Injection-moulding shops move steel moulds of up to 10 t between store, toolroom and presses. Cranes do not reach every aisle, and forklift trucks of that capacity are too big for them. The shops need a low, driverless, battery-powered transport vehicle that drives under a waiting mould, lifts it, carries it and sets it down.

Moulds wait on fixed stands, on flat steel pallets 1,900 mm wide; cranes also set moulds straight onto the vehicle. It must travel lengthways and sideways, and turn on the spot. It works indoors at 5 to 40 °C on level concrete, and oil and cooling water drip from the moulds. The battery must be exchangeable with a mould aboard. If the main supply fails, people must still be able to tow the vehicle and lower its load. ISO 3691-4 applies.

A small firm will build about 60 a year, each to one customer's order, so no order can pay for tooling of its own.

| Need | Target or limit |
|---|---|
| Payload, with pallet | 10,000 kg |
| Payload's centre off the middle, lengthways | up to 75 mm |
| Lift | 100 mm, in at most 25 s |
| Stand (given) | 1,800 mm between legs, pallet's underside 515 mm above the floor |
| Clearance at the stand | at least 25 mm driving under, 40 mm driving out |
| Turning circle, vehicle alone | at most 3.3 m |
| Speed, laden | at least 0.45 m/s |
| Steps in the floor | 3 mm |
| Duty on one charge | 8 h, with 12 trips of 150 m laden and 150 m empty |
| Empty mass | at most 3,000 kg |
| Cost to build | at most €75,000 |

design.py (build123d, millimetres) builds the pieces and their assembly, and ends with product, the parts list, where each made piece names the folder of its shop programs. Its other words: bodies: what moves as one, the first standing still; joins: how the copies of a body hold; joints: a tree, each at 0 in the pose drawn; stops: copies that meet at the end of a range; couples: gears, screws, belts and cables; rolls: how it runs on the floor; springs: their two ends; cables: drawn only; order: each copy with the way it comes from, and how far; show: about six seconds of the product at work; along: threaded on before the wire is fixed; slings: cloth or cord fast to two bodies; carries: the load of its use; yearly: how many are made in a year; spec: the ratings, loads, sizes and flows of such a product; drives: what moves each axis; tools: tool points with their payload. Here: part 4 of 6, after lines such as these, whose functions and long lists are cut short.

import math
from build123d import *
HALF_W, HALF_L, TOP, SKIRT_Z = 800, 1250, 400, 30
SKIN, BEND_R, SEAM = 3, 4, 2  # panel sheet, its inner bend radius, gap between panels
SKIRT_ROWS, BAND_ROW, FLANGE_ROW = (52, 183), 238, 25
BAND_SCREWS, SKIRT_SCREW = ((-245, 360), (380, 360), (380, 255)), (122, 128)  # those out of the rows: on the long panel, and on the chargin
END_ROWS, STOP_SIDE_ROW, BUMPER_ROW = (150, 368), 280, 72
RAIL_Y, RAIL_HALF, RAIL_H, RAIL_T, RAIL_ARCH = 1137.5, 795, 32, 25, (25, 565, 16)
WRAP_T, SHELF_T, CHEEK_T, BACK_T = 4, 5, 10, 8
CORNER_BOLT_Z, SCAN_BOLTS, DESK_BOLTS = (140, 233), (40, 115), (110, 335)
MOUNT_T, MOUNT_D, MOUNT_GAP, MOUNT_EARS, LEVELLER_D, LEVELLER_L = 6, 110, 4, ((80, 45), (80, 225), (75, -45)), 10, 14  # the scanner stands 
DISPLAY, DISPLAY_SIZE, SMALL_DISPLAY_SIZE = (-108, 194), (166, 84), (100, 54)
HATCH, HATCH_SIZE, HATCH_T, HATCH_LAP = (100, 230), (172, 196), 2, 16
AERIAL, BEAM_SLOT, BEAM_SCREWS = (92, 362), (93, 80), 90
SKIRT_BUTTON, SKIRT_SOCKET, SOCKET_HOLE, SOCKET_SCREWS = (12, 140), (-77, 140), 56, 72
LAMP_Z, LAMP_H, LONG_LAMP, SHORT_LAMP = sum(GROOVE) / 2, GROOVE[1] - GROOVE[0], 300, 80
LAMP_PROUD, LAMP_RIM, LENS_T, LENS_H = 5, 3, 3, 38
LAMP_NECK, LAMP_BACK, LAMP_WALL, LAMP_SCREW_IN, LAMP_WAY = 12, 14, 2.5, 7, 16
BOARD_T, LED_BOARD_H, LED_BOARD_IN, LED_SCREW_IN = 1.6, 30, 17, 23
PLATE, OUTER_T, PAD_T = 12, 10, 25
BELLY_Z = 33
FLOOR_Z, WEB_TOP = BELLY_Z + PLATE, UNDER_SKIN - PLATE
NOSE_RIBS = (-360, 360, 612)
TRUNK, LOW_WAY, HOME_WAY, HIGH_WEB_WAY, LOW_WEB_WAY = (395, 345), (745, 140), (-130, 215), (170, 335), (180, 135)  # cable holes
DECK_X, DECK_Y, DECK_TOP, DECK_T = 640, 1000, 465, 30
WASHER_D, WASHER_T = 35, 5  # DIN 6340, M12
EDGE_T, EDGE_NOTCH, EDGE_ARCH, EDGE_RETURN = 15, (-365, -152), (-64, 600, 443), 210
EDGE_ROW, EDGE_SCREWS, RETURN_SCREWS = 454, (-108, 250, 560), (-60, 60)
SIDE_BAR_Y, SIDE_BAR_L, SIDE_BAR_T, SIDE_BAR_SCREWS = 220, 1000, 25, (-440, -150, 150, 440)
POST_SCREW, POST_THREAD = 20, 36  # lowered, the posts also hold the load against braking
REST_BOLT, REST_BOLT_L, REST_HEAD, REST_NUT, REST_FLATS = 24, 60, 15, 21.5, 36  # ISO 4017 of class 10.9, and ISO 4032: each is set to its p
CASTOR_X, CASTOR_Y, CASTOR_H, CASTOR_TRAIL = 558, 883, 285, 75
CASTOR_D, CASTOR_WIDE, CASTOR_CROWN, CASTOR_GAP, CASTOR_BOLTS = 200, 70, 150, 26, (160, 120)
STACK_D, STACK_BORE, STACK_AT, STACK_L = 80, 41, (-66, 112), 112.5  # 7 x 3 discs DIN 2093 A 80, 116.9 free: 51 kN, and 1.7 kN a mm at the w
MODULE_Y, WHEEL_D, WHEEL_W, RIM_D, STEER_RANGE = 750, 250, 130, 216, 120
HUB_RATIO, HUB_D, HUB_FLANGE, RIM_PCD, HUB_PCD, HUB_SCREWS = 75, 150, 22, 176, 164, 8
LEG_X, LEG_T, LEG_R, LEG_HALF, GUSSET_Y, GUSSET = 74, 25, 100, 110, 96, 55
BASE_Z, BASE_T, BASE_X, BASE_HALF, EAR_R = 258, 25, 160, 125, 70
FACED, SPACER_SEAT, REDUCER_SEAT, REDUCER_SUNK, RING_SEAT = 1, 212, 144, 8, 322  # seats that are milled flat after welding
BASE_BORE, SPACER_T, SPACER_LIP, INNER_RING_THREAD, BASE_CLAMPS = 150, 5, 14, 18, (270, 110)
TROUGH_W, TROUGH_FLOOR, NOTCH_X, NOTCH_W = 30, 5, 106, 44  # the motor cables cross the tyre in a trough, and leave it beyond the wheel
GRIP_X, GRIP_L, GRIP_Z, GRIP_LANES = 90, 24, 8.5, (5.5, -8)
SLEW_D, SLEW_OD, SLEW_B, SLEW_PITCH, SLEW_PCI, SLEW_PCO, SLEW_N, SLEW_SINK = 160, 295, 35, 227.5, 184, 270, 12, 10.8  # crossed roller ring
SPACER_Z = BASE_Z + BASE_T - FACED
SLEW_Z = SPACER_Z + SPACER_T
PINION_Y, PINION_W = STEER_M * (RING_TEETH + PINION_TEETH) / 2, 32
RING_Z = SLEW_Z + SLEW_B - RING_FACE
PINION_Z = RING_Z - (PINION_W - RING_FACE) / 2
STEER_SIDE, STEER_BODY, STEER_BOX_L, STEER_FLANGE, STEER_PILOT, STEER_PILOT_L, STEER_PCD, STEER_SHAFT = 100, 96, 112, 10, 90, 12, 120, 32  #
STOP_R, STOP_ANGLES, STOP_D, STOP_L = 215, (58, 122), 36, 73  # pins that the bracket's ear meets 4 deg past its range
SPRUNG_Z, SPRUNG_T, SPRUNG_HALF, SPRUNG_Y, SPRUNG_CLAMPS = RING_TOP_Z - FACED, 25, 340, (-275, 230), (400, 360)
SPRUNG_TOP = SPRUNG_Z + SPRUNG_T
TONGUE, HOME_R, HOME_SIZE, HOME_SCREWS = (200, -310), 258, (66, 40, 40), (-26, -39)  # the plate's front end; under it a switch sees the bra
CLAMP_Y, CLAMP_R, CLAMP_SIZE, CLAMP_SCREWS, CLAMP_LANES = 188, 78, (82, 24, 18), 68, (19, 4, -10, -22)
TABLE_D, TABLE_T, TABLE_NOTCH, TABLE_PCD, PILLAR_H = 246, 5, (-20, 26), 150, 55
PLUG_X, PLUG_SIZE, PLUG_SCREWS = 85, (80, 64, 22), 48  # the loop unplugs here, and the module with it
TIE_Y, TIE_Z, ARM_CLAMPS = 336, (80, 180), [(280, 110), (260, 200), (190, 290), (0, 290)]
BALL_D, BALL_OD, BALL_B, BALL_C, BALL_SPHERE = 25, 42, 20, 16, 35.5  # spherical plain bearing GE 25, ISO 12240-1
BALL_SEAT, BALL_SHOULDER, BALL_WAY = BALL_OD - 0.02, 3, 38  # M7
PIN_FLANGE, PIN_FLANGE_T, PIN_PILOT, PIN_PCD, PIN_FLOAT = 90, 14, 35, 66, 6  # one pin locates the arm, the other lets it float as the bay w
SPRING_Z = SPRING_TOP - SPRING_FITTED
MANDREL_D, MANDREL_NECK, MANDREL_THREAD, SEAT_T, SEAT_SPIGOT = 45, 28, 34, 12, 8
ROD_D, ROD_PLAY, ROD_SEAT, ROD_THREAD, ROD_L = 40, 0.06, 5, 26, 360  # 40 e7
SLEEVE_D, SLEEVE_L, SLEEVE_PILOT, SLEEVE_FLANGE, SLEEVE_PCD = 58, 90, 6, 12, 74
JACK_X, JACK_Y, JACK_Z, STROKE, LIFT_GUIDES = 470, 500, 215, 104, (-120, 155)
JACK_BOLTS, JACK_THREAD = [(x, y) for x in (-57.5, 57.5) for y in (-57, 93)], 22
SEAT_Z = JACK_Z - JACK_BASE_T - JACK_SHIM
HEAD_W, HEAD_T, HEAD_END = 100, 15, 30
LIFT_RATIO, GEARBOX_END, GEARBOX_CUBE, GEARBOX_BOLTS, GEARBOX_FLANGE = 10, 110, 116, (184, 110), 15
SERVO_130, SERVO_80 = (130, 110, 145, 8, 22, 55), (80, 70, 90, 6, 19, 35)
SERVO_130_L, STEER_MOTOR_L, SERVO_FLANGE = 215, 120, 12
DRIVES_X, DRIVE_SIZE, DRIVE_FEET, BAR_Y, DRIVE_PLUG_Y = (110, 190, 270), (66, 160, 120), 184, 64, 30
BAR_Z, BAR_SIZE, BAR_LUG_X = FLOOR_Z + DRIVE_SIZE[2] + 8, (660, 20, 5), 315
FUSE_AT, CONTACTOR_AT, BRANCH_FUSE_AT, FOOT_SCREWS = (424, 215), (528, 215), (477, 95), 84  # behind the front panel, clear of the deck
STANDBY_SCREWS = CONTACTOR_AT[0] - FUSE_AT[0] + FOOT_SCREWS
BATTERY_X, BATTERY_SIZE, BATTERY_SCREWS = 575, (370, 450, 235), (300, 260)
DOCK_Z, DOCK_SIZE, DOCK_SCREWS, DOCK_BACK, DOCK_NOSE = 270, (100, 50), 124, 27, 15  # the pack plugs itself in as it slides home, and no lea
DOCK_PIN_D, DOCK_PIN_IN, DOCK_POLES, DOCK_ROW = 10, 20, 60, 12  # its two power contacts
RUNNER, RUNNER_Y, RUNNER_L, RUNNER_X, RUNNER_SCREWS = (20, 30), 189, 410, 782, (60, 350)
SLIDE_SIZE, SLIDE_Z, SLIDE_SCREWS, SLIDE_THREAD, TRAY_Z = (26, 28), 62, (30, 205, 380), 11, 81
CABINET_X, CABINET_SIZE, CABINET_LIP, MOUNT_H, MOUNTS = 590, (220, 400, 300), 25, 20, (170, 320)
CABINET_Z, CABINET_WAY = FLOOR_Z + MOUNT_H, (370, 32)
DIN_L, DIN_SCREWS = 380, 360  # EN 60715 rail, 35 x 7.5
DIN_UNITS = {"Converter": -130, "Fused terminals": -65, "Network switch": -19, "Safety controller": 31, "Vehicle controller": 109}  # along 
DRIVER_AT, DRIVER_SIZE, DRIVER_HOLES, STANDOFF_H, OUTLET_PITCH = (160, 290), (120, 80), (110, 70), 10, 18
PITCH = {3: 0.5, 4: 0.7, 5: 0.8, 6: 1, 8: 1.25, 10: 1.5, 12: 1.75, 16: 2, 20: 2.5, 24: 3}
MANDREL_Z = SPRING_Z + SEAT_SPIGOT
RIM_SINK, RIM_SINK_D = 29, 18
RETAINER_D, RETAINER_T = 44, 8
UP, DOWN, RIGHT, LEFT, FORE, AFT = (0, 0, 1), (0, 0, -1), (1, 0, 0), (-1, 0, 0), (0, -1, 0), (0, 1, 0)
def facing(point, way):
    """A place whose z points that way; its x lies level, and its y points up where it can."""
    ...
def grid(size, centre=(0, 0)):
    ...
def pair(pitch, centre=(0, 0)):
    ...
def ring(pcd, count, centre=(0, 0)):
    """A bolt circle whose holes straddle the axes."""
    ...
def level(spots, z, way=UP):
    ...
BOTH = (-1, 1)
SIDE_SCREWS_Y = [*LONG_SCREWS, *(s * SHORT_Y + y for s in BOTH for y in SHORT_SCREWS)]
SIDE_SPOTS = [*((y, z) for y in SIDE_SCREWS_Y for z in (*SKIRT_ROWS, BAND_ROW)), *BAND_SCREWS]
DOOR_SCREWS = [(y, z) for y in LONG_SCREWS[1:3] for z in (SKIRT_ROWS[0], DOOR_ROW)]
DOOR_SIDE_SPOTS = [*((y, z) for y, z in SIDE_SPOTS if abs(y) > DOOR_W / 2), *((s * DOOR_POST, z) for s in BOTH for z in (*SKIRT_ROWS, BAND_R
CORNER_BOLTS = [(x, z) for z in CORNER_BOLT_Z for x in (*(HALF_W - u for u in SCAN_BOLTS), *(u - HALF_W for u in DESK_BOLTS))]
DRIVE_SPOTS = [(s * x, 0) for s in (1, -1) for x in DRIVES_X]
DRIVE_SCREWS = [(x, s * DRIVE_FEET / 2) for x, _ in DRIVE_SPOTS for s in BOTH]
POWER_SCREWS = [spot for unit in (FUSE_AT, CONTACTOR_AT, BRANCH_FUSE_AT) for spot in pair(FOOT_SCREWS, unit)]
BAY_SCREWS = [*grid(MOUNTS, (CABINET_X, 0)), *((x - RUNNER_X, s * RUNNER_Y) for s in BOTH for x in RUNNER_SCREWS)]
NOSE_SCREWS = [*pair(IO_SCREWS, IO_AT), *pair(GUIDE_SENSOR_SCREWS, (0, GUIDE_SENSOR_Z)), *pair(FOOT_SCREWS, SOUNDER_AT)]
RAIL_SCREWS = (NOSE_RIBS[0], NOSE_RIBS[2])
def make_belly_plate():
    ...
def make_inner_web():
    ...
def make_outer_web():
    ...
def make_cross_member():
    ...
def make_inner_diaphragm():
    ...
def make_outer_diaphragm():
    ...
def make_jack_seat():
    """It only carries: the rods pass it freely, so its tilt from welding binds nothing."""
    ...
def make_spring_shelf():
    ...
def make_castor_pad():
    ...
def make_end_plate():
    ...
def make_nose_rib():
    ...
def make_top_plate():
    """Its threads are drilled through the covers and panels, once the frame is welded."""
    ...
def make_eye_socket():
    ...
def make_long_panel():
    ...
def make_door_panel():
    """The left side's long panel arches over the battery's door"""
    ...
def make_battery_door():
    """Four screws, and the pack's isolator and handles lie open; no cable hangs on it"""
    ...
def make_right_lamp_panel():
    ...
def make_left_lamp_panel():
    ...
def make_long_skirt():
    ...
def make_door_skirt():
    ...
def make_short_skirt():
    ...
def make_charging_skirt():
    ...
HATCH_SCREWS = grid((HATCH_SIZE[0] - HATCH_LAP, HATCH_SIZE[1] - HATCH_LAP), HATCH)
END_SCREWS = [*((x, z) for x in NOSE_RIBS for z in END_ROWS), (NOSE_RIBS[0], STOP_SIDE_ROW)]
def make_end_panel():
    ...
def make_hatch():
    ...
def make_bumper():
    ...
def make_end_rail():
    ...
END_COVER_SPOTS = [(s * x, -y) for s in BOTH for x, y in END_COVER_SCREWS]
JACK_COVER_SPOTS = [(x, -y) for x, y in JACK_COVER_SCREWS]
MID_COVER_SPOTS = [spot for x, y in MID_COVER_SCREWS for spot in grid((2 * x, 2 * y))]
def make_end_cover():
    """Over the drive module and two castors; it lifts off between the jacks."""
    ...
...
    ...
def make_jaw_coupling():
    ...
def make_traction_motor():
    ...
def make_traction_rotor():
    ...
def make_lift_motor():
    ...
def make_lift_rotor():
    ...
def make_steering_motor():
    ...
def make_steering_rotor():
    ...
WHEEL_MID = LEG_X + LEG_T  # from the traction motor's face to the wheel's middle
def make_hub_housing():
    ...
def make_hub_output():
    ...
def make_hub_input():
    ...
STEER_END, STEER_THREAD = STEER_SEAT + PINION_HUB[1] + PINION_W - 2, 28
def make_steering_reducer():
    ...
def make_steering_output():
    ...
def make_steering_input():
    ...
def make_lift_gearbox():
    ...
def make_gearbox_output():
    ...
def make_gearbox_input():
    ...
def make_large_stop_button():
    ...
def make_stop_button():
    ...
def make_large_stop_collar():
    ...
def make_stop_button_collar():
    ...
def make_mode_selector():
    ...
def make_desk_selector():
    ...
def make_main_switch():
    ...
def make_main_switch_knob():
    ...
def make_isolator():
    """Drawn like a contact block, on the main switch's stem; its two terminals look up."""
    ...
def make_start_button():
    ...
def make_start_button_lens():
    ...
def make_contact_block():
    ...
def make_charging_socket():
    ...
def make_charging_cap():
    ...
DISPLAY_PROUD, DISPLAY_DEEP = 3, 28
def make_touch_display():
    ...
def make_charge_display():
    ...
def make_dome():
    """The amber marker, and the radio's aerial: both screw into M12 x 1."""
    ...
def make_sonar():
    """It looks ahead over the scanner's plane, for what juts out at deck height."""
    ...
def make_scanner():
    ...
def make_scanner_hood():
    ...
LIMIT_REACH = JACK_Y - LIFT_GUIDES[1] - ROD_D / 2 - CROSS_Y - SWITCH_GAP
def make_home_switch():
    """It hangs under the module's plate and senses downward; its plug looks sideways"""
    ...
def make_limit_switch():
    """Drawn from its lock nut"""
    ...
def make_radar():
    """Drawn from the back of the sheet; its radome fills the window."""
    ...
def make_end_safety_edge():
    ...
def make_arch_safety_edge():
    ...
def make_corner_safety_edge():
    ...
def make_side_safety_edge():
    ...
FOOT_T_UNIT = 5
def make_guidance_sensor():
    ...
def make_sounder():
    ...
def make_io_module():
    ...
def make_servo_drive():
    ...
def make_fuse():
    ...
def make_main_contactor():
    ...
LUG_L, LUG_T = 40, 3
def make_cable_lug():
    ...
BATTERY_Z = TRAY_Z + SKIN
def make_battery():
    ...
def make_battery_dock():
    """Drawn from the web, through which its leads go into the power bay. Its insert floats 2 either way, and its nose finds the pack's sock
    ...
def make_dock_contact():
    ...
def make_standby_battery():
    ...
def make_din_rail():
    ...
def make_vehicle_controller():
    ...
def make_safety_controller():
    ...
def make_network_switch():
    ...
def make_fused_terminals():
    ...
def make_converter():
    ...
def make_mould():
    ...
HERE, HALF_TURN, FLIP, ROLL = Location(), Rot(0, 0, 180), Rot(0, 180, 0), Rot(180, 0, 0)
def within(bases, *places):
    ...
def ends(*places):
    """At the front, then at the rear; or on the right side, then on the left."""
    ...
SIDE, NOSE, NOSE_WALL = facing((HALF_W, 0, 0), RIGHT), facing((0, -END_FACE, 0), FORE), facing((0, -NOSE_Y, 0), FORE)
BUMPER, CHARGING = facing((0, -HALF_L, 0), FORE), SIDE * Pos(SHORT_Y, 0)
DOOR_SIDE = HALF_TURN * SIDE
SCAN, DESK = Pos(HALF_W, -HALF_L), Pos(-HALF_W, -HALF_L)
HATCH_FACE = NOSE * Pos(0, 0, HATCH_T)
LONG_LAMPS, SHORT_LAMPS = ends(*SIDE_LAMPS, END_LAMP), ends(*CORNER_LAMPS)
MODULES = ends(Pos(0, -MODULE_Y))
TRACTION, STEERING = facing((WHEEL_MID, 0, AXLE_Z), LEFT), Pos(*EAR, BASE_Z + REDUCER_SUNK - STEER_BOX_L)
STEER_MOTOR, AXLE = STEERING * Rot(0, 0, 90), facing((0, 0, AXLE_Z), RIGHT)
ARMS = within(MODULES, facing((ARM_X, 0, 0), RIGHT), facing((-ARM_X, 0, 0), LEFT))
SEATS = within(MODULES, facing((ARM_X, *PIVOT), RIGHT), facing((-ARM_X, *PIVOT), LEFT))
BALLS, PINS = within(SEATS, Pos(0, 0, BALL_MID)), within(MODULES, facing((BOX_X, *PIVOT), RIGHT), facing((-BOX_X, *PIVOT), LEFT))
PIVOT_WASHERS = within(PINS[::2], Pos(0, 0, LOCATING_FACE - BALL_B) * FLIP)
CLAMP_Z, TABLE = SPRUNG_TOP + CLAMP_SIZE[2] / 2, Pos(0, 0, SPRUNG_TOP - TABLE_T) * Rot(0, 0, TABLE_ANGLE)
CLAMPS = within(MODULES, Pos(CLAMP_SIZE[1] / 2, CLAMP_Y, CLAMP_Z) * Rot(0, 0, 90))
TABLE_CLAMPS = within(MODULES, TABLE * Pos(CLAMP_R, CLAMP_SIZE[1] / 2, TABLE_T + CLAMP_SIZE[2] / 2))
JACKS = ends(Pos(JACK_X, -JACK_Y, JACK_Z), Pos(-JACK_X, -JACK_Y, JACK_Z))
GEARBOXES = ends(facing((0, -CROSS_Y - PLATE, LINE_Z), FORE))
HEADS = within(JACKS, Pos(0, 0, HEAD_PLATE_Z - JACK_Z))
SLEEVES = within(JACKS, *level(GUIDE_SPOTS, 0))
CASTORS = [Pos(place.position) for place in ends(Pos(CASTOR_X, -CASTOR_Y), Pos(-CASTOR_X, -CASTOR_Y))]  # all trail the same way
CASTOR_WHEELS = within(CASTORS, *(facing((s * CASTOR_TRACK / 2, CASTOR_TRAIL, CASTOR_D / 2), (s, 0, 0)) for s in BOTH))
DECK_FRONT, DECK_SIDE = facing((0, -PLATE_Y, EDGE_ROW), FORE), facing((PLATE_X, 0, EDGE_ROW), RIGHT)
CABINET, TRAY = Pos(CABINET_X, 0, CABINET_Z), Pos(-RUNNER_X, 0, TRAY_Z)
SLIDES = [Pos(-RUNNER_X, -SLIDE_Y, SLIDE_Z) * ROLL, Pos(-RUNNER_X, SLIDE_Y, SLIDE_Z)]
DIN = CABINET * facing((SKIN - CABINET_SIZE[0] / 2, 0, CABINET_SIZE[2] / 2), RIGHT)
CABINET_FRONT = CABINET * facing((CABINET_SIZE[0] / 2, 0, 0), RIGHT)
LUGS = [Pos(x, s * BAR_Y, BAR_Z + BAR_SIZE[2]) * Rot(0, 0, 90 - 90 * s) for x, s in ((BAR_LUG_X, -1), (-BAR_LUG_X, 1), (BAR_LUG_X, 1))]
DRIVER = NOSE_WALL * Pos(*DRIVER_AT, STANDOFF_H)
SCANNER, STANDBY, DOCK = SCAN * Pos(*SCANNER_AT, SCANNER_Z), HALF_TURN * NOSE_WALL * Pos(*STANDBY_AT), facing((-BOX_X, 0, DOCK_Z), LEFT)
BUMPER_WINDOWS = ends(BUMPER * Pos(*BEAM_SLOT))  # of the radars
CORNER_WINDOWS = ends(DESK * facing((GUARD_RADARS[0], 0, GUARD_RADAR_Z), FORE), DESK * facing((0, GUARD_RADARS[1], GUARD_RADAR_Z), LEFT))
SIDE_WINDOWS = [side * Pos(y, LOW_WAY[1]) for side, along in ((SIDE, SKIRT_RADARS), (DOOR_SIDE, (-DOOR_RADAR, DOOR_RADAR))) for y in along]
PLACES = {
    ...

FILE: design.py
    "Pinion retainer": within(MODULES, Pos(*EAR, PINION_Z + PINION_W)),
    "Traction cable grip": within(MODULES, Pos(GRIP_X, 0, BASE_Z + TROUGH_FLOOR)),
    "Steering cable grip": within(MODULES, Pos(-GRIP_X, 0, BASE_Z + TROUGH_FLOOR) * HALF_TURN),
    "Bearing spacer": within(MODULES, Pos(0, 0, SPACER_Z)),
    "Slewing inner ring": within(MODULES, Pos(0, 0, SLEW_Z)),
    "Slewing outer ring": within(MODULES, Pos(0, 0, SLEW_Z)),
    "Ring gear": within(MODULES, Pos(0, 0, RING_Z)),
    "Module plate": within(MODULES, Pos(0, 0, SPRUNG_Z)),
    "Steering stop": within(MODULES, *level(STOP_SPOTS, SPRUNG_Z - STOP_L)),
    "Home switch": within(MODULES, Pos(0, -HOME_R, SPRUNG_Z)),
    "Cable clamp": within(CLAMPS, HERE, ROLL),
    "Module plug": within(MODULES, Pos(PLUG_X, CLAMP_Y, SPRUNG_TOP)),
    "Table pillar": within(MODULES, *level(PILLARS, SLEW_Z + SPACER_LIP)),
    "Cable table": within(MODULES, TABLE),
    "Table clamp": within(TABLE_CLAMPS, HERE, ROLL),
    "Swing arm": ARMS[::2],
    "Left swing arm": ARMS[1::2],
    "Arm tie": within(MODULES, facing((0, TIE_Y + PLATE / 2, 0), FORE)),
    "Pivot race": BALLS,
    "Pivot ball": BALLS,
    "Circlip": within(SEATS, Pos(0, 0, BALL_SHOULDER + BALL_C)),
    "Locating pin": PINS[::2],
    "Floating pin": PINS[1::2],
    "Pivot washer": PIVOT_WASHERS,
    "Spring mandrel": within(MODULES, *level(HANG_SPRINGS, MANDREL_Z)),
    "Spring seat": within(MODULES, *level(HANG_SPRINGS, SPRING_Z)),
    "Suspension spring": within(MODULES, *level(HANG_SPRINGS, SPRING_Z)),

    "Castor plate": CASTORS,
    "Castor fork": CASTORS,
    "Castor arm": CASTORS,
    "Castor spring": within(CASTORS, Pos(0, *STACK_AT)),
    "Castor wheel": CASTOR_WHEELS,
    "Castor tyre": CASTOR_WHEELS,

    "Servo drive": [Pos(x, y, FLOOR_Z) * Rot(0, 0, 90) for x, y in DRIVE_SPOTS],
    "Bus bar": [Pos(0, s * BAR_Y, BAR_Z) for s in BOTH],
    "Bar cover": [Pos(0, s * BAR_Y, BAR_Z) * Rot(0, 0, 90 - 90 * s) for s in BOTH],
    "Cable lug": LUGS,
    "Lug nut": within(LUGS, Pos(0, 0, -BAR_SIZE[2]) * FLIP),
    "Converter fuse": [NOSE_WALL * Pos(*BRANCH_FUSE_AT)],
    "Main fuse": [NOSE_WALL * Pos(*FUSE_AT)],
    "Main contactor": [NOSE_WALL * Pos(*CONTACTOR_AT)],
    "Battery runner": [Pos(-RUNNER_X, s * RUNNER_Y, FLOOR_Z) for s in BOTH],
    "Slide rail": SLIDES,
    "Slide bar": SLIDES,
    "Battery tray": [TRAY],
    "Battery": [Pos(-BATTERY_X, 0, BATTERY_Z)],
    "Battery dock": [DOCK],
    "Dock contact": within([DOCK], *level(pair(DOCK_POLES, (0, DOCK_ROW)), -DOCK_BACK)),
    "Standby battery": [STANDBY],
    "Cabinet": [CABINET],
    "Cabinet cover": [CABINET_FRONT],
    "Rubber mount": within([CABINET], *level(grid(MOUNTS), -MOUNT_H)),
    "Mount nut": within([CABINET], *level(grid(MOUNTS), SKIN)),
    "Edge guard": [DIN * Pos(0, z - CABINET_Z - CABINET_SIZE[2] / 2) for _, z in (HIGH_WEB_WAY, LOW_WEB_WAY)],
    "DIN rail": [DIN],
    **{name: [DIN * Pos(y, 0)] for name, y in DIN_UNITS.items()},
}

FLANGE_SCREWS = [facing((y, TOP, -FLANGE_ROW), AFT) for y in SIDE_SCREWS_Y]
SCREWS = {  # the size, and where the heads bear. Cap screws are class 12.9; from M5 up, all but the door's go in with threadlocker
    "Side screw": ("ISO7380 M6x12", [*within([SIDE], *level(SIDE_SPOTS, 0)), *within([DOOR_SIDE], *level(DOOR_SIDE_SPOTS, 0)), *within(ends(SIDE), *FLANGE_SCREWS), CHARGING * Pos(*SKIRT_SCREW)]),
    "Door screw": ("ISO7380 M6x12", within([DOOR_SIDE], *level(DOOR_SCREWS, 0))),
    "End screw": ("ISO7380 M6x12", ends(*within([NOSE], *level(END_SCREWS, 0)), *(BUMPER * Pos(x, BUMPER_ROW) for x in NOSE_RIBS))),
    "Cover screw": ("ISO7380 M6x12", ends(*level(END_COVER_SPOTS, TOP)) + level(MID_COVER_SPOTS, TOP)),
    "Jack cover screw": ("ISO7380 M6x12", ends(*level([(s * x, y) for s in (1, -1) for x, y in JACK_COVER_SPOTS], TOP))),
    "Rail screw": ("ISO10642 M6x50", ends(*level([(x, -RAIL_Y) for x in RAIL_SCREWS], TOP + RAIL_H))),
    "Hatch screw": ("ISO7380 M4x8", within(ends(HATCH_FACE), *level(HATCH_SCREWS, 0))),
    "Corner screw": ("ISO4762 M8x20", within(ends(NOSE_WALL), *level(CORNER_BOLTS, BACK_T))),
    "Desk screw": ("ISO7380 M5x10", within(ends(DESK), *(facing((x, y, z), FORE) for x, y in DESK_SCREWS for z in CORNER_BOLT_Z))),
    "Scanner screw": ("ISO10642 M5x16", within(ends(SCANNER), *level(grid(SCANNER_SCREWS), -MOUNT_T, DOWN))),
    "Scanner mount screw": ("ISO4762 M5x20", within(PLACES["Levelling screw"], Pos(0, 0, LEVELLER_L))),
    "Lamp screw": ("ISO7380 M3x8", within(LONG_LAMPS, *level(pair(LONG_LAMP - 2 * LAMP_SCREW_IN), LAMP_PROUD)) + within(SHORT_LAMPS, *level(pair(SHORT_LAMP - 2 * LAMP_SCREW_IN), LAMP_PROUD))),
    "Display screw": ("ISO7380 M3x6", [unit * spot for name, size in (("Touch display", DISPLAY_SIZE), ("Charge display", SMALL_DISPLAY_SIZE))
                                       for unit in PLACES[name] for spot in level(pair(size[0] - 10), DISPLAY_PROUD)]),
    "Sensor screw": ("ISO7380 M4x12", within(BUMPER_WINDOWS, *level(pair(BEAM_SCREWS), 0))),
    "Radar screw": ("ISO7380 M4x12", within(CORNER_WINDOWS + SIDE_WINDOWS, *level(pair(BEAM_SCREWS), 0))),
    "Socket screw": ("ISO7380 M4x10", within([CHARGING], *level(ring(SOCKET_SCREWS, 4, SKIRT_SOCKET), 4))),
    "Nose unit screw": ("ISO4762 M5x16", within(ends(NOSE_WALL), *level(NOSE_SCREWS, FOOT_T_UNIT))),
    "Driver board screw": ("ISO4762 M3x6", within(ends(DRIVER), *level(grid(DRIVER_HOLES), BOARD_T))),
    "Deck screw": ("ISO4762 M12x35", within(PLACES["Deck washer"], Pos(0, 0, WASHER_T))),
    "Post screw": (f"ISO10642 M{POST_SCREW}x60", level(REST_SPOTS, DECK_TOP)),
    "Edge screw": ("ISO10642 M6x30", ends(*(DECK_FRONT * Pos(u, 0, EDGE_T) for u in FRONT_SCREWS), *(DECK_SIDE * Pos(u - RETURN_Y, 0, EDGE_T) for u in RETURN_SCREWS))),
    "Side bar screw": ("ISO10642 M6x40", ends(*(DECK_SIDE * Pos(u + SIDE_BAR_Y, 0, SIDE_BAR_T) for u in SIDE_BAR_SCREWS))),
    "Head screw": ("ISO10642 M12x30", within(HEADS, *level(HEAD_SEATS, HEAD_T))),
    "Jack bolt": ("ISO4762 M12x65", within(JACKS, *level(JACK_BOLTS, SEAT_Z - PAD_T - JACK_Z, DOWN))),
    "Sleeve screw": ("ISO4762 M8x25", within(SLEEVES, *level(ring(SLEEVE_PCD, 4), SLEEVE_FLANGE))),
    "Gearbox screw": ("ISO4762 M10x25", within(GEARBOXES, *level(grid(GEARBOX_BOLTS), GEARBOX_FLANGE))),
    "Lift motor screw": ("ISO4762 M8x25", within(GEARBOXES, *level(ring(SERVO_130[2], 4), -SERVO_FLANGE, DOWN))),
    "Hub screw": ("ISO4762 M10x35", within(within(MODULES, TRACTION), *level(ring(HUB_PCD, HUB_SCREWS), 0, DOWN))),
    "Traction motor screw": ("ISO4762 M8x25", within(within(MODULES, TRACTION), *level(ring(SERVO_130[2], 4), -SERVO_FLANGE, DOWN))),
    "Rim screw": ("ISO4762 M10x70", within(within(MODULES, AXLE), *level(ring(RIM_PCD, HUB_SCREWS), RIM_SINK - WHEEL_W / 2, DOWN))),
    "Reducer screw": ("ISO4762 M8x25", within(MODULES, *level(ring(STEER_PCD, 4, EAR), BASE_Z + REDUCER_SUNK - STEER_FLANGE, DOWN))),
    "Steering motor screw": ("ISO4762 M6x25", within(within(MODULES, STEERING), *level(ring(SERVO_80[2], 4), -SERVO_FLANGE, DOWN))),
    "Retainer screw": ("ISO10642 M12x30", within(MODULES, Pos(*EAR, PINION_Z + PINION_W + RETAINER_T))),
    "Inner ring screw": ("ISO4762 M10x45", within(MODULES, *level(ring(SLEW_PCI, SLEW_N), SLEW_Z + SLEW_B - SLEW_SINK))),
    "Outer ring screw": ("ISO4762 M10x55", within(MODULES, *level(ring(SLEW_PCO, SLEW_N), SLEW_Z + SLEW_SINK, DOWN))),
    "Stop screw": ("ISO10642 M12x40", within(MODULES, *level(STOP_SPOTS, SPRUNG_TOP))),
    "Home switch screw": ("ISO4762 M5x50", within(MODULES, *level(HOME_SPOTS, SPRUNG_Z - HOME_SIZE[2], DOWN))),
    "Plug screw": ("ISO10642 M5x30", within(MODULES, *level(PLUG_SPOTS, SPRUNG_TOP + PLUG_SIZE[2]))),
    "Clamp screw": ("ISO10642 M5x25", within(CLAMPS, *level(pair(CLAMP_SCREWS), CLAMP_SIZE[2] / 2))),
    "Table screw": ("ISO10642 M5x12", within(MODULES, *level(PILLARS, SPRUNG_TOP))),
    "Table clamp screw": ("ISO10642 M5x25", within(TABLE_CLAMPS, *level(pair(CLAMP_SCREWS), CLAMP_SIZE[2] / 2))),
    "Mandrel screw": ("ISO4762 M16x50", within(MODULES, *level(HANG_SPRINGS, SPRUNG_TOP))),
    "Spring bolt": ("ISO4762 M16x50", within(MODULES, *level(HANG_SPRINGS, SPRING_Z - SEAT_T, DOWN))),
    "Pin screw": ("ISO4762 M10x25", within(PINS, *level(ring(PIN_PCD, 4), PIN_FLANGE_T))),
    "Pivot screw": ("ISO4762 M12x25", within(PIVOT_WASHERS, Pos(0, 0, WASHER_T))),
    "Castor screw": ("ISO4762 M16x45", within(CASTORS, *level(grid(CASTOR_BOLTS), CASTOR_H + PAD_T))),
    "Foot screw": ("ISO4762 M6x16", level(DRIVE_SCREWS, FLOOR_Z + FOOT_T_UNIT)),
    "Fuse screw": ("ISO4762 M6x16", within([NOSE_WALL], *level(POWER_SCREWS, FOOT_T_UNIT))),
    "Standby screw": ("ISO4762 M6x16", within([STANDBY], *level(pair(STANDBY_SCREWS), FOOT_T_UNIT))),
    "Dock screw": ("ISO4762 M5x16", within([DOCK], *level(pair(DOCK_SCREWS), FOOT_T_UNIT))),
    "Bar screw": ("ISO4762 M6x16", within(PLACES["Bus bar"], *level(DRIVE_SPOTS, BAR_SIZE[2]))),
    "Lug screw": ("ISO4762 M6x16", within(LUGS, Pos(0, 0, LUG_T))),
    "Battery screw": ("ISO4762 M8x16", level(grid(BATTERY_SCREWS, (-BATTERY_X, 0)), BATTERY_Z - SKIN, DOWN)),
    "Tray screw": ("ISO7380 M6x12", within([TRAY], *TRAY_SCREWS)),
    "Slide screw": ("ISO4762 M6x30", within(SLIDES, *(hole * Pos(0, 0, RUNNER[0]) for hole in slide_holes(0)))),
    "Mount screw": ("ISO10642 M6x20", level(BAY_SCREWS[:4], BELLY_Z, DOWN)),
    "Runner screw": ("ISO10642 M6x25", level(BAY_SCREWS[4:], BELLY_Z, DOWN)),
    "DIN screw": ("ISO7380 M4x8", within([DIN], *level(pair(DIN_SCREWS), 1))),
    "Cabinet screw": ("ISO7380 M4x8", within([CABINET_FRONT], *level(CABINET_COVER_SCREWS, HATCH_T))),
}
PLACES |= {name: places for name, (_, places) in SCREWS.items()}
PLACES["Board screw"] = (within(LONG_LAMPS, *level(led_screws(LONG_LAMP), LAMP_FLOOR + BOARD_T)) + within(SHORT_LAMPS, *level(led_screws(SHORT_LAMP), LAMP_FLOOR + BOARD_T)))


def placed(name, piece):
    return [place * piece for place in PLACES[name]]


def screws(name):
    return placed(name, make_screw(SCREWS[name][0]))


if __name__ == "__main__":
    assembly = Compound(children=[
        *placed("Belly plate", make_belly_plate()),  # Belly plate
        *placed("Inner web", make_inner_web()),  # Inner web
        *placed("Outer web", make_outer_web()),  # Outer web
        *placed("Cross member", make_cross_member()),  # Cross member
        *placed("Inner diaphragm", make_inner_diaphragm()),  # Inner diaphragm
        *placed("Outer diaphragm", make_outer_diaphragm()),  # Outer diaphragm
        *placed("Jack seat", make_jack_seat()),  # Jack seat
        *placed("Spring shelf", make_spring_shelf()),  # Spring shelf
        *placed("Castor pad", make_castor_pad()),  # Castor pad
        *placed("End plate", make_end_plate()),  # End plate
        *placed("Nose rib", make_nose_rib()),  # Nose rib
        *placed("Top plate", make_top_plate()),  # Top plate
        *placed("Eye socket", make_eye_socket()),  # Eye socket
        *placed("Grommet", make_grommet()),  # Grommet
        *placed("Long panel", make_long_panel()),  # Long panel
        *placed("Door panel", make_door_panel()),  # Door panel
        *placed("Battery door", make_battery_door()),  # Battery door
        *placed("Right lamp panel", make_right_lamp_panel()),  # Right lamp panel
        *placed("Left lamp panel", make_left_lamp_panel()),  # Left lamp panel
        *placed("Long skirt", make_long_skirt()),  # Long skirt
        *placed("Door skirt", make_door_skirt()),  # Door skirt
        *placed("Short skirt", make_short_skirt()),  # Short skirt
        *placed("Charging skirt", make_charging_skirt()),  # Charging skirt
        *placed("End panel", make_end_panel()),  # End panel
        *placed("Hatch", make_hatch()),  # Hatch
        *placed("Bumper", make_bumper()),  # Bumper
        *placed("End rail", make_end_rail()),  # End rail
        *placed("End cover", make_end_cover()),  # End cover
        *placed("Jack cover", make_jack_cover()),  # Jack cover
        *placed("Middle cover", make_middle_cover()),  # Middle cover
        *placed("Cover grommet", make_cover_grommet()),  # Cover grommet
        *placed("Clinch nut", make_clinch_nut()),  # Clinch nut
        *placed("Scanner back", make_scanner_back()),  # Scanner back
        *placed("Desk back", make_desk_back()),  # Desk back
        *placed("Corner cheek", make_corner_cheek()),  # Corner cheek
        *placed("Cheek grommet", make_cheek_grommet()),  # Cheek grommet
        *placed("Scanner floor", make_scanner_floor()),  # Scanner floor
        *placed("Scanner shelf", make_scanner_shelf()),  # Scanner shelf
        *placed("Desk shelf", make_desk_shelf()),  # Desk shelf
        *placed("Scanner cap", make_scanner_cap()),  # Scanner cap
        *placed("Desk cap", make_desk_cap()),  # Desk cap
        *placed("Scanner liner", make_scanner_liner()),  # Scanner liner
        *placed("Desk liner", make_desk_liner()),  # Desk liner
        *placed("Scanner sill", make_scanner_sill()),  # Scanner sill
        *placed("Desk sill", make_desk_sill()),  # Desk sill
        *placed("Scanner guard", make_scanner_guard()),  # Scanner guard
        *placed("Desk guard", make_desk_guard()),  # Desk guard
        *placed("Scanner head", make_scanner_head()),  # Scanner head
        *placed("Desk head", make_desk_head()),  # Desk head
        *placed("Desk panel", make_desk_panel()),  # Desk panel
        *placed("Long lamp housing", make_long_lamp_housing()),  # Long lamp housing
        *placed("Short lamp housing", make_short_lamp_housing()),  # Short lamp housing
        *placed("Long LED board", make_long_led_board()),  # Long LED board
        *placed("Short LED board", make_short_led_board()),  # Short LED board
        *placed("Side lens", make_side_lens()),  # Side lens
        *placed("Amber lens", make_amber_lens()),  # Amber lens
        *placed("End lens", make_end_lens()),  # End lens
        *placed("Corner lens", make_corner_lens()),  # Corner lens
        *placed("Lamp grommet", make_lamp_grommet()),  # Lamp grommet
        *placed("Amber marker", make_dome()),  # Amber marker
        *placed("Lamp driver board", make_lamp_driver_board()),  # Lamp driver board
        *placed("Standoff", make_standoff()),  # Standoff
        *placed("Large stop collar", make_large_stop_collar()),  # Large stop collar
        *placed("Large stop button", make_large_stop_button()),  # Large stop button
        *placed("Stop button collar", make_stop_button_collar()),  # Stop button collar
        *placed("Stop button", make_stop_button()),  # Stop button
        *placed("Mode selector", make_mode_selector()),  # Mode selector
        *placed("Desk selector", make_desk_selector()),  # Desk selector
        *placed("Main switch", make_main_switch()),  # Main switch
        *placed("Main switch knob", make_main_switch_knob()),  # Main switch knob
        *placed("Isolator", make_isolator()),  # Isolator
        *placed("Release switch", make_main_switch()),  # Release switch
        *placed("Release switch knob", make_main_switch_knob()),  # Release switch knob
        *placed("Start button", make_start_button()),  # Start button
        *placed("Start button lens", make_start_button_lens()),  # Start button lens
        *placed("Contact block", make_contact_block()),  # Contact block

        *placed("Charging socket", make_charging_socket()),  # Charging socket
        *placed("Charging cap", make_charging_cap()),  # Charging cap
        *placed("Touch display", make_touch_display()),  # Touch display
        *placed("Charge display", make_charge_display()),  # Charge display
        *placed("Aerial", make_dome()),  # Aerial
        *placed("Scanner", make_scanner()),  # Scanner
        *placed("Scanner hood", make_scanner_hood()),  # Scanner hood
        *placed("Scanner mount", make_scanner_mount()),  # Scanner mount
        *placed("Levelling screw", make_levelling_screw()),  # Levelling screw
        *placed("Sonar", make_sonar()),  # Sonar
        *placed("Bumper sensor", make_radar()),  # Bumper sensor
        *placed("Corner sensor", make_radar()),  # Corner sensor
        *placed("Side sensor", make_radar()),  # Side sensor
        *placed("Guidance sensor", make_guidance_sensor()),  # Guidance sensor
        *placed("Sounder", make_sounder()),  # Sounder
        *placed("IO module", make_io_module()),  # IO module
        *placed("Deck plate", make_deck_plate()),  # Deck plate
        *placed("Rest post", make_rest_post()),  # Rest post
        *placed("Deck edge", make_deck_edge()),  # Deck edge
        *placed("Short deck edge", make_short_deck_edge()),  # Short deck edge
        *placed("Deck corner", make_deck_corner()),  # Deck corner
        *placed("Deck side bar", make_deck_side_bar()),  # Deck side bar
        *placed("End safety edge", make_end_safety_edge()),  # End safety edge
        *placed("Arch safety edge", make_arch_safety_edge()),  # Arch safety edge
        *placed("Corner safety edge", make_corner_safety_edge()),  # Corner safety edge
        *placed("Side safety edge", make_side_safety_edge()),  # Side safety edge
        *placed("Mould", make_mould()),  # Mould
        *placed("Jack shim", make_jack_shim()),  # Jack shim
        *placed("Rest bolt", make_rest_bolt()),  # Rest bolt
        *placed("Rest nut", make_rest_nut()),  # Rest nut
        *placed("Jack base", make_jack_base()),  # Jack base
        *placed("Jack housing", make_jack_housing()),  # Jack housing
        *placed("Worm", make_worm()),  # Worm
        *placed("Worm wheel", make_worm_wheel()),  # Worm wheel
        *placed("Lift screw", make_lift_screw()),  # Lift screw
        *placed("Bellows", make_bellows()),  # Bellows
        *placed("Head plate", make_head_plate()),  # Head plate
        *placed("Deck cushion", make_deck_cushion()),  # Deck cushion
        *placed("Deck sleeve", make_deck_sleeve()),  # Deck sleeve
        *placed("Deck washer", make_heavy_washer()),  # Deck washer
        *placed("Lift rod", make_lift_rod()),  # Lift rod
        *placed("Guide sleeve", make_guide_sleeve()),  # Guide sleeve
        *placed("Guide bush", make_guide_bush()),  # Guide bush
        *placed("Lift shaft", make_lift_shaft()),  # Lift shaft
        *placed("Parallel key", make_parallel_key()),  # Parallel key
        *placed("Jaw coupling", make_jaw_coupling()),  # Jaw coupling
        *placed("Lift gearbox", make_lift_gearbox()),  # Lift gearbox
        *placed("Gearbox output", make_gearbox_output()),  # Gearbox output
        *placed("Gearbox input", make_gearbox_input()),  # Gearbox input
        *placed("Lift motor", make_lift_motor()),  # Lift motor
        *placed("Lift rotor", make_lift_rotor()),  # Lift rotor
        *placed("Limit switch", make_limit_switch()),  # Limit switch
        *placed("Bracket base", make_bracket_base()),  # Bracket base
        *placed("Bracket leg", make_bracket_leg()),  # Bracket leg
        *placed("Bracket gusset", make_bracket_gusset()),  # Bracket gusset
        *placed("Hub housing", make_hub_housing()),  # Hub housing
        *placed("Hub output", make_hub_output()),  # Hub output
        *placed("Hub input", make_hub_input()),  # Hub input
        *placed("Traction motor", make_traction_motor()),  # Traction motor
        *placed("Traction rotor", make_traction_rotor()),  # Traction rotor
        *placed("Wheel rim", make_wheel_rim()),  # Wheel rim
        *placed("Tyre band", make_tyre_band()),  # Tyre band
        *placed("Drive tyre", make_drive_tyre()),  # Drive tyre
        *placed("Steering reducer", make_steering_reducer()),  # Steering reducer
        *placed("Steering input", make_steering_input()),  # Steering input
        *placed("Steering motor", make_steering_motor()),  # Steering motor
        *placed("Steering rotor", make_steering_rotor()),  # Steering rotor
        *placed("Steering output", make_steering_output()),  # Steering output
        *placed("Steering pinion", make_steering_pinion()),  # Steering pinion
        *placed("Pinion retainer", make_pinion_retainer()),  # Pinion retainer
        *placed("Traction cable grip", make_traction_cable_grip()),  # Traction cable grip
        *placed("Steering cable grip", make_steering_cable_grip()),  # Steering cable grip
        *placed("Bearing spacer", make_bearing_spacer()),  # Bearing spacer
        *placed("Slewing inner ring", make_slewing_inner_ring()),  # Slewing inner ring
        *placed("Slewing outer ring", make_slewing_outer_ring()),  # Slewing outer ring
        *placed("Ring gear", make_ring_gear()),  # Ring gear
        *placed("Module plate", make_module_plate()),  # Module plate
        *placed("Steering stop", make_steering_stop()),  # Steering stop
        *placed("Home switch", make_home_switch()),  # Home switch
        *placed("Cable clamp", make_cable_clamp()),  # Cable clamp
        *placed("Module plug", make_module_plug()),  # Module plug
        *placed("Table pillar", make_table_pillar()),  # Table pillar
        *placed("Cable table", make_cable_table()),  # Cable table
        *placed("Table clamp", make_cable_clamp()),  # Table clamp
        *placed("Swing arm", make_swing_arm()),  # Swing arm
        *placed("Left swing arm", make_left_swing_arm()),  # Left swing arm
        *placed("Arm tie", make_arm_tie()),  # Arm tie
        *placed("Pivot race", make_pivot_race()),  # Pivot race
        *placed("Pivot ball", make_pivot_ball()),  # Pivot ball
        *placed("Circlip", make_circlip()),  # Circlip
        *placed("Locating pin", make_locating_pin()),  # Locating pin
        *placed("Floating pin", make_floating_pin()),  # Floating pin
        *placed("Pivot washer", make_heavy_washer()),  # Pivot washer
        *placed("Spring mandrel", make_spring_mandrel()),  # Spring mandrel
        *placed("Spring seat", make_spring_seat()),  # Spring seat
        *placed("Suspension spring", make_suspension_spring()),  # Suspension spring
        *placed("Castor plate", make_castor_plate()),  # Castor plate
        *placed("Castor fork", make_castor_fork()),  # Castor fork
        *placed("Castor arm", make_castor_arm()),  # Castor arm
        *placed("Castor spring", make_castor_spring()),  # Castor spring
        *placed("Castor wheel", make_castor_wheel()),  # Castor wheel
        *placed("Castor tyre", make_castor_tyre()),  # Castor tyre
        *placed("Servo drive", make_servo_drive()),  # Servo drive
        *placed("Bus bar", make_bus_bar()),  # Bus bar
        *placed("Bar cover", make_bar_cover()),  # Bar cover
        *placed("Cable lug", make_cable_lug()),  # Cable lug
        *placed("Lug nut", make_nut()),  # Lug nut
        *placed("Converter fuse", make_fuse()),  # Converter fuse
        *placed("Main fuse", make_fuse()),  # Main fuse
        *placed("Main contactor", make_main_contactor()),  # Main contactor
        *placed("Battery runner", make_battery_runner()),  # Battery runner
        *placed("Slide rail", make_slide_rail()),  # Slide rail
        *placed("Slide bar", make_slide_bar()),  # Slide bar
        *placed("Battery tray", make_battery_tray()),  # Battery tray
        *placed("Battery", make_battery()),  # Battery
        *placed("Battery dock", make_battery_dock()),  # Battery dock
        *placed("Dock contact", make_dock_contact()),  # Dock contact
        *placed("Standby battery", make_standby_battery()),  # Standby battery
        *placed("Cabinet", make_cabinet()),  # Cabinet
        *placed("Cabinet cover", make_cabinet_cover()),  # Cabinet cover
        *placed("Rubber mount", make_rubber_mount()),  # Rubber mount
        *placed("Mount nut", make_nut()),  # Mount nut
        *placed("Edge guard", make_edge_guard()),  # Edge guard
        *placed("DIN rail", make_din_rail()),  # DIN rail
        *placed("Converter", make_converter()),  # Converter
        *placed("Fused terminals", make_fused_terminals()),  # Fused terminals
        *placed("Network switch", make_network_switch()),  # Network switch
        *placed("Safety controller", make_safety_controller()),  # Safety controller
        *placed("Vehicle controller", make_vehicle_controller()),  # Vehicle controller
        *screws("Side screw"),  # Side screw
        *screws("Door screw"),  # Door screw
        *screws("End screw"),  # End screw
        *screws("Cover screw"),  # Cover screw
        *screws("Jack cover screw"),  # Jack cover screw
        *screws("Rail screw"),  # Rail screw
        *screws("Hatch screw"),  # Hatch screw
        *screws("Corner screw"),  # Corner screw
        *screws("Desk screw"),  # Desk screw
        *screws("Scanner screw"),  # Scanner screw
        *screws("Scanner mount screw"),  # Scanner mount screw
        *screws("Lamp screw"),  # Lamp screw
        *screws("Display screw"),  # Display screw
        *screws("Sensor screw"),  # Sensor screw
        *screws("Radar screw"),  # Radar screw
        *screws("Socket screw"),  # Socket screw
        *screws("Nose unit screw"),  # Nose unit screw
        *screws("Driver board screw"),  # Driver board screw
        *screws("Deck screw"),  # Deck screw
        *screws("Post screw"),  # Post screw
        *screws("Edge screw"),  # Edge screw
        *screws("Side bar screw"),  # Side bar screw
        *screws("Head screw"),  # Head screw
        *screws("Jack bolt"),  # Jack bolt
        *screws("Sleeve screw"),  # Sleeve screw
        *screws("Gearbox screw"),  # Gearbox screw
        *screws("Lift motor screw"),  # Lift motor screw
        *screws("Hub screw"),  # Hub screw
        *screws("Traction motor screw"),  # Traction motor screw
        *screws("Rim screw"),  # Rim screw
        *screws("Reducer screw"),  # Reducer screw
        *screws("Steering motor screw"),  # Steering motor screw
        *screws("Retainer screw"),  # Retainer screw
        *screws("Inner ring screw"),  # Inner ring screw
        *screws("Outer ring screw"),  # Outer ring screw
        *screws("Stop screw"),  # Stop screw
        *screws("Home switch screw"),  # Home switch screw
        *screws("Plug screw"),  # Plug screw
        *screws("Clamp screw"),  # Clamp screw
        *screws("Table screw"),  # Table screw
        *screws("Table clamp screw"),  # Table clamp screw
        *screws("Mandrel screw"),  # Mandrel screw
        *screws("Spring bolt"),  # Spring bolt
        *screws("Pin screw"),  # Pin screw
        *screws("Pivot screw"),  # Pivot screw
        *screws("Castor screw"),  # Castor screw
        *screws("Foot screw"),  # Foot screw
        *screws("Fuse screw"),  # Fuse screw
        *screws("Standby screw"),  # Standby screw
        *screws("Dock screw"),  # Dock screw
        *screws("Bar screw"),  # Bar screw
        *screws("Lug screw"),  # Lug screw
        *screws("Battery screw"),  # Battery screw
        *screws("Tray screw"),  # Tray screw
        *screws("Slide screw"),  # Slide screw
        *screws("Mount screw"),  # Mount screw
        *screws("Runner screw"),  # Runner screw
        *screws("DIN screw"),  # DIN screw
        *screws("Cabinet screw"),  # Cabinet screw
        *placed("Board screw", make_board_screw()),  # Board screw
    ])


# ------------------------------------------------------------------------------------------------ product
def share(names, k=0, of=1):
    """The copies of these pieces; with k, the k-th of so many equal shares (an end, a quarter)."""
    copies = []
    for name in names.split(", "):
        count = len(PLACES[name]) // of
        copies += [f"{name}-{n + 1}" for n in range(k * count, (k + 1) * count)]
    return copies


def place_of(copy):
    name, _, number = copy.rpartition("-")
    return PLACES[name][int(number) - 1]


def spot(place, point=(0, 0, 0)):
    return [round(v, 3) for v in (place * Pos(point)).position]


def turn(place, way):
    return [round(b - a, 3) + 0 for a, b in zip(spot(place), spot(place, way))]


def made(names, material, finish):
    return {name: {"folder": name.lower().replace(" ", "_"), "material": material, "finish": finish} for name in names.split(", ")}


def bought(names, what, material, finish, grams, threads=()):
    return {name: {"bought": what, "material": material, "finish": finish, "grams": grams, **({"threads": list(threads)} if threads else {})} for name in names.split(", ")}


def threads(d, depth, places, male=False, pitch=None):
    return [{"male": male, "d": d, "pitch": pitch or PITCH[d], "from": spot(place), "to": spot(place, (0, 0, -depth))} for place in places]


S355, S235, DARK, BLACK, YELLOW = "structural steel S355", "mild steel S235", "#38393b paint", "#1c1c1e paint", "#e8ab10 paint"
STEM_THREAD = threads(22, 15, [HERE], True, 1.5)
HUB_REDUCER = "planetary hub reducer 75:1, 650 N m, with wheel bearings for 27 kN and lip seal"
STEER_REDUCER = "planetary reducer 100 mm, 50:1, 210 N m, 330 peak, shaft 32 in taper roller bearings for 6.6 kN at 59 from the face"
GEARBOX = "right-angle planetary gearbox 10:1, 120 N m, two output shafts"
BIG_MOTOR = "servo motor 130 mm, 48 V 2 kW 3000 rpm 6.4 N m, with multi-turn absolute safety encoder and 24 V spring brake"
STEERING_MOTOR = "servo motor 80 mm, 48 V 1 kW 3000 rpm 3.2 N m, with multi-turn absolute safety encoder"
SLEWING = "sealed crossed roller slewing bearing 160 x 295 x 35, both rings counterbored, static 173 kN"
CASTOR = "spring-loaded twin-wheel swivel castor 200 x 70, crowned treads, 30 kN, disc springs 1.7 kN/mm, thrust and taper roller swivel, sealed wheel bearings"
TYRE = "press-on polyurethane tyre on a steel band, 250 x 130 x 216, 92 Shore A, 27 kN"
JACK = "screw jack 50 kN: worm gearbox 7:1 (ground worm, throated bronze wheel) with keyed lead screw Tr40 x 7, run-out stop and protection tube"
BALL_JOINT, SLIDE = "spherical plain bearing GE 25, 25 x 42 x 20, PTFE lined, 51 kN", "heavy telescopic ball slide 28 x 410, full extension, 900 N, locks shut and out, with end stop"
DOCK_NAME = "floating blind-mate drawer connector 80 V: 2 x 200 A, 2 x 80 A, pilot and data contacts"
SCANNER_NAME, RADAR = "safety laser scanner 24 V 7 W, 275 deg", "safety radar sensor 24 V 2 W, 160 deg field, with bus in and out"
MAIN_SWITCH_NAME, RELEASE_NAME = "lockable rotary operator 22 mm with square guard", "key switch 22 mm with square guard, stays put, key trapped while on, 24 V 6 A"
START_NAME, SOCKET_NAME = "lit push button 22 mm with guard ring, 24 V", "charging socket 60 V 80 A with pilot contact and cap"
SAFETY_EDGE = "pressure-sensitive safety edge 25 x 25 on an adhesive foot, 24 V, trips in 5 and overruns 10"

PIECES = {
    **made("Belly plate, Inner web, Outer web, Cross member, Inner diaphragm, Outer diaphragm, Jack seat, Spring shelf, Castor pad, End plate, Nose rib, Top plate, Eye socket", S355, BLACK),
    **made("Jack shim, Battery runner, Cable table", S235, "zinc steel"),
    **made("Long panel, Door panel, Right lamp panel, Left lamp panel, Deck edge, Short deck edge, Deck corner", S235, YELLOW),
    **made("Long skirt, Door skirt, Battery door, Short skirt, Charging skirt, End panel, Hatch, Bumper, End cover, Jack cover, Middle cover, Desk panel, Deck side bar", S235, DARK),
    **made("Scanner back, Desk back, Corner cheek, Scanner floor, Scanner shelf, Desk shelf, Scanner cap, Desk cap, Scanner liner, Desk liner, Scanner guard, Desk guard, Scanner head, Desk head", S235, DARK),
    **made("Scanner sill, Desk sill, Scanner mount", S235, DARK),
    **made("End rail", S235, BLACK),
    **made("Deck plate", S355, DARK),
    **made("Long lamp housing, Short lamp housing", "ASA", "black plastic"),
    **made("Side lens, End lens, Corner lens", "acrylic", "#dce8ff plastic"),
    **made("Amber lens", "acrylic", "#e08a10 plastic"),
    **made("Long LED board, Short LED board", "FR4", "white plastic"),
    **made("Lamp driver board", "FR4", "green plastic"),
    **made("Lift shaft, Guide sleeve, Wheel rim, Bearing spacer, Pinion retainer, Steering stop, Rest post, Spring mandrel, Spring seat, Locating pin, Floating pin", "steel C45", "blackened steel"),
    **made("Lift rod", "hardened shaft steel", "ground steel"),
    **made("Ring gear, Steering pinion", "alloy steel 42CrMo4", "bright steel"),
    **made("Head plate, Jack base", S355, "zinc steel"),
    **made("Bracket base, Bracket leg, Bracket gusset, Module plate, Swing arm, Left swing arm, Arm tie", S355, BLACK),
    **made("Suspension spring", "spring steel", "red paint"),
    **made("Battery tray, Cabinet, Cabinet cover", S235, "light grey paint"),
    **made("Bus bar", "copper", "tin"),

    **{name: {"bought": kind, **({"finish": "stainless steel"} if kind.startswith("ISO7380") else {})} for name, (kind, _) in SCREWS.items()},
    "Board screw": {"bought": "TAPPING 2.9x9.5"},
    "Radar screw": {"bought": SCREWS["Radar screw"][0], "finish": "blackened steel"},
    "Clinch nut": {"bought": "CLINCH M4"},
    "Lug nut": {"bought": "ISO4032 M6"},
    "Mount nut": {"bought": "ISO4032 M6"},
    "Rest bolt": {"bought": f"ISO4017 M{REST_BOLT}x{REST_BOLT_L}"},
    "Rest nut": {"bought": f"ISO4032 M{REST_BOLT}"},
    **bought("Levelling screw", "hollow levelling screw M10 x 1 x 14, slotted, bore 5.5", "steel", "zinc steel", 6, threads(LEVELLER_D, LEVELLER_L, [Pos(0, 0, LEVELLER_L)], True, 1)),
    **bought("Deck washer, Pivot washer", "heavy washer DIN 6340, 13 x 35 x 5, hardened", "steel C45", "blackened steel", 32),
    **bought("Deck sleeve", "spacer sleeve 20 x 13 x 18, hardened", "steel C45", "blackened steel", 26),
    **bought("Deck cushion", "elastomeric bearing pad 100 x 140 x 10, 70 Shore A, with two holes", "rubber CR", "black rubber", 180),
    **bought("Circlip", "bore circlip DIN 472 42 x 1.75, groove 44.5 x 1.85", "spring steel", "blackened spring steel", 5.4),
    **bought("Cheek grommet", "rubber cable bush 40 x 30 for 10 mm plate", "rubber", "black rubber", 11),
    **bought("Edge guard", "rubber edge channel for 3 mm sheet, 770 long", "rubber", "black rubber", 24),
    **bought("Parallel key", "parallel key DIN6885 A 6 x 6 x 25, steel C45", "steel C45", "bright steel", 6.7),
    **bought("Standoff", "male-female hexagon standoff M3 x 10 + 6, brass", "brass", "brass", 2, threads(3, 6, [HERE], True) + threads(3, 6, [Pos(0, 0, STANDOFF_H)])),
    **bought("Table pillar", "male-female hexagon standoff M5 x 55 + 8, steel", "steel", "zinc steel", 24, threads(5, 8, [HERE], True) + threads(5, 8, [Pos(0, 0, PILLAR_H)])),
    **bought("Grommet", "rubber cable bush 40 x 30 for 12 mm plate", "rubber", "black rubber", 13),
    **bought("Lamp grommet", "rubber grommet 16 x 10 for 4 mm sheet", "rubber", "black rubber", 2),
    **bought("Cover grommet", "rubber grommet 16 x 6 for 3 mm sheet", "rubber", "black rubber", 2),
    **bought("Cable clamp, Table clamp", "half of a split cable clamp with four ways, 7 to 14 mm", "PA6", "black plastic", 16),
    **bought("Module plug", "flat keyed multipole connector, plug and socket, screened and latched: 3 x 75 A, 3 x 40 A and 20 signal contacts", "PBT-GF30", "grey plastic", 220),
    **bought("Bar cover", "snap-on insulating cover for a 20 x 5 bus bar, with end caps, cut to length", "PC", "light grey plastic", 65),
    **bought("Traction cable grip", "slit rubber cable insert 30 x 20, for 14 and 8 mm", "rubber NBR", "black rubber", 11),
    **bought("Steering cable grip", "slit rubber cable insert 30 x 20, for 10 and 7 mm", "rubber NBR", "black rubber", 13),
    **bought("Rubber mount", "rubber buffer mount 25 x 20 M6, stud and tapped hole", "rubber NR", "black rubber", 22, threads(6, 10, [Pos(0, 0, MOUNT_H + 10)], True) + threads(6, 10, [FLIP])),
    **bought("Guide bush", "wrapped composite bush 40 x 44 x 40", "mild steel strip with sintered bronze and PTFE lining", "bronze", 79),
    **bought("Pivot race", BALL_JOINT, "bearing steel 100Cr6", "ground steel", 56),
    **bought("Pivot ball", BALL_JOINT, "bearing steel 100Cr6", "chrome", 62),
    **bought("Slide rail", SLIDE, "steel", "zinc steel", 1250, threads(6, SLIDE_THREAD, slide_holes(0))),
    **bought("Slide bar", SLIDE, "steel", "zinc steel", 950, threads(6, SLIDE_THREAD, slide_holes(SLIDE_SIZE[0]))),
    **bought("Jack housing", JACK, "cast iron", "#2f5c94 paint", 12500, threads(12, JACK_THREAD, level(JACK_BOLTS, 0, DOWN))),
    **bought("Worm", JACK, "case-hardening steel 16MnCr5", "ground steel", 800),
    **bought("Worm wheel", JACK, "phosphor bronze", "bronze", 2200),
    **bought("Lift screw", JACK, "steel C45", "bright steel", 3200, threads(12, ROD_THREAD, level([(0, 0)], SCREW_TOP))),
    **bought("Bellows", f"screw jack bellows 70 / 40, {STROKE} stroke", "rubber NBR", "black rubber", 120),
    **bought("Jaw coupling", "jaw coupling 55 x 78, keyed bores 20, 60 N m", "steel", "bright steel", 1100),
    **bought("Slewing outer ring", SLEWING, "bearing steel", "ground steel", 6550),
    **bought("Slewing inner ring", SLEWING, "bearing steel", "ground steel", 4850),
    **bought("Drive tyre", TYRE, "polyurethane", "#d9731a plastic", 1390),
    **bought("Tyre band", TYRE, "steel", "blackened steel", 3520),
    **bought("Castor plate", CASTOR, "steel", "zinc steel", 7200, threads(16, 20, level(grid(CASTOR_BOLTS), CASTOR_H))),
    **bought("Castor fork", CASTOR, "steel", "zinc steel", 8500),
    **bought("Castor arm", CASTOR, "steel", "zinc steel", 6000),
    **bought("Castor spring", CASTOR, "spring steel 51CrV4", "blackened steel", 3050),
    **bought("Castor wheel", CASTOR, "cast iron", "dark grey paint", 7500),
    **bought("Castor tyre", CASTOR, "polyurethane", "#d9731a plastic", 650),
    **bought("Traction motor, Lift motor", BIG_MOTOR, "aluminium", "black paint", 8200),
    **bought("Traction rotor, Lift rotor", BIG_MOTOR, "steel", "bright steel", 3000),
    **bought("Steering motor", STEERING_MOTOR, "aluminium", "black paint", 2400),
    **bought("Steering rotor", STEERING_MOTOR, "steel", "bright steel", 700),
    **bought("Hub housing", HUB_REDUCER, "steel", "blackened steel", 8500, threads(10, 13, level(ring(HUB_PCD, HUB_SCREWS), LEG_T, DOWN))),
    **bought("Hub output", HUB_REDUCER, "steel", "blackened steel", 8000, threads(10, 16, level(ring(RIM_PCD, HUB_SCREWS), WHEEL_MID - HUB_FLANGE))),
    **bought("Hub input", HUB_REDUCER, "steel", "bright steel", 380),
    **bought("Steering reducer", STEER_REDUCER, "steel", "aluminium", 5400, threads(6, 16, level(ring(SERVO_80[2], 4), 0, DOWN))),
    **bought("Steering output", STEER_REDUCER, "steel", "bright steel", 1300, threads(12, STEER_THREAD, [Pos(0, 0, STEER_END)])),
    **bought("Steering input", STEER_REDUCER, "steel", "bright steel", 220),
    **bought("Lift gearbox", GEARBOX, "aluminium", "aluminium", 9500, threads(8, GEARBOX_FLANGE, level(ring(SERVO_130[2], 4), 0, DOWN))),
    **bought("Gearbox output", GEARBOX, "steel", "bright steel", 2200),
    **bought("Gearbox input", GEARBOX, "steel", "bright steel", 450),

    **bought("Large stop button", "emergency stop button 22 mm, 60 mm head, twist release", "PA6", "#e03a22 plastic", 55, STEM_THREAD),
    **bought("Stop button", "emergency stop button 22 mm, 40 mm head, twist release", "PA6", "#e03a22 plastic", 30, STEM_THREAD),
    **bought("Large stop collar", "yellow ground disc 94 mm for a 22 mm operator", "PA6", "#f0bc18 plastic", 35),
    **bought("Stop button collar", "yellow ground disc 68 mm for a 22 mm operator", "PA6", "#f0bc18 plastic", 20),
    **bought("Mode selector", "selector switch 22 mm, 3 positions, with 76 mm guard", "PA6", "black plastic", 70, STEM_THREAD),
    **bought("Desk selector", "selector switch 22 mm, 2 positions, with 62 mm guard", "PA6", "#55565a plastic", 50, STEM_THREAD),
    **bought("Main switch", MAIN_SWITCH_NAME, "PA6", "black plastic", 110, STEM_THREAD),
    **bought("Main switch knob", MAIN_SWITCH_NAME, "PA6", "#e6e6e6 plastic", 20),
    **bought("Isolator", "battery isolator switch 80 V 250 A, with auxiliary contact and fixing ring for a 22 mm operator", "PBT-GF30", "black plastic", 380, threads(22, 14, [HERE], pitch=1.5)),
    **bought("Release switch", RELEASE_NAME, "PA6", "black plastic", 110, STEM_THREAD),
    **bought("Release switch knob", RELEASE_NAME, "PA6", "#e6e6e6 plastic", 20),
    **bought("Start button", START_NAME, "PA6", "black plastic", 35, STEM_THREAD),
    **bought("Start button lens", START_NAME, "PC", "#2fa862 plastic", 10),
    **bought("Contact block", "contact block 22 mm with fixing ring, two contacts, 24 V 6 A", "PA6", "grey plastic", 35, threads(22, 14, [HERE], pitch=1.5)),
    **bought("Charging socket", SOCKET_NAME, "PA6", "#dcdcdc plastic", 260),
    **bought("Charging cap", SOCKET_NAME, "PA6", "#4a2a24 plastic", 20),
    **bought("Touch display", "touch display 24 V 4 W, 166 x 84", "PC", "#242526 plastic", 320),
    **bought("Charge display", "battery state display 24 V 1 W, 100 x 54", "PC", "#1a1c1e plastic", 110),
    **bought("Amber marker", "LED signal lamp M12, amber, 24 V 0.5 W", "PC", "#e08a10 plastic", 15, threads(12, 14, [HERE], True, 1)),
    **bought("Aerial", "WLAN client with dome aerial, M12, 24 V 2 W", "PC", "black plastic", 25, threads(12, 14, [HERE], True, 1)),
    **bought("Scanner", SCANNER_NAME, "aluminium", "#2a2b2c paint", 1100, threads(5, 12, level(grid(SCANNER_SCREWS), 0, DOWN))),
    **bought("Scanner hood", SCANNER_NAME, "PC", "#222324 plastic", 350),
    **bought("Bumper sensor", RADAR, "PC", "black plastic", 140, threads(4, 10, level(pair(BEAM_SCREWS), 0))),
    **bought("Corner sensor, Side sensor", RADAR, "PC", DARK, 140, threads(4, 10, level(pair(BEAM_SCREWS), 0))),
    **bought("Sonar", "ultrasonic sensor M12, 24 V 1 W", "PBT-GF30", "black plastic", 25, threads(12, 14, [HERE], True, 1)),
    **bought("End safety edge", f"{SAFETY_EDGE}, 576 long", "rubber EPDM", "#e8ab10 plastic", 200),
    **bought("Arch safety edge", f"{SAFETY_EDGE}, 660 long", "rubber EPDM", "black rubber", 230),
    **bought("Corner safety edge", f"{SAFETY_EDGE}, 225 x 40 with a moulded corner", "rubber EPDM", "#e8ab10 plastic", 90),
    **bought("Side safety edge", f"{SAFETY_EDGE}, 1746 long with two offsets and the end resistor", "rubber EPDM", "black rubber", 640),
    **bought("Guidance sensor", "magnetic guidance sensor 24 V 1 W", "aluminium", "black paint", 260),
    **bought("Sounder", "sounder 24 V 2 W", "ABS", "black plastic", 120),
    **bought("IO module", "safety input and output module 24 V 8 A with Ethernet switch, sixteen M12 ports", "PA6", "#d8b418 plastic", 650),
    **bought("Home switch", "inductive proximity switch 40 x 40 x 66, flush, 20 mm range, M12 plug, 24 V", "PBT-GF30", "#d8b418 plastic", 150),
    **bought("Limit switch", "inductive proximity switch M12 x 73 with lock nut, 4 mm range, 24 V", "brass", "chrome", 42, threads(12, LIMIT_REACH, [HERE], True, 1)),
    **bought("Servo drive", "servo drive 48 V, 60 A rated, 150 A peak, safety bus with safe stop, torque off, brake control, speed and position, passive brake release input", "aluminium", "#303234 paint", 1500,
             threads(6, 12, level(pair(2 * BAR_Y), BAR_Z - FLOOR_Z))),
    **bought("Main fuse", "fuse 80 V 160 A in a covered holder", "PBT-GF30", "grey plastic", 250),
    **bought("Converter fuse", "fuse 80 V 20 A in a covered holder", "PBT-GF30", "grey plastic", 230),
    **bought("Main contactor", "main contactor 80 V 250 A, 24 V coil, with precharge", "PBT-GF30", "black plastic", 600),
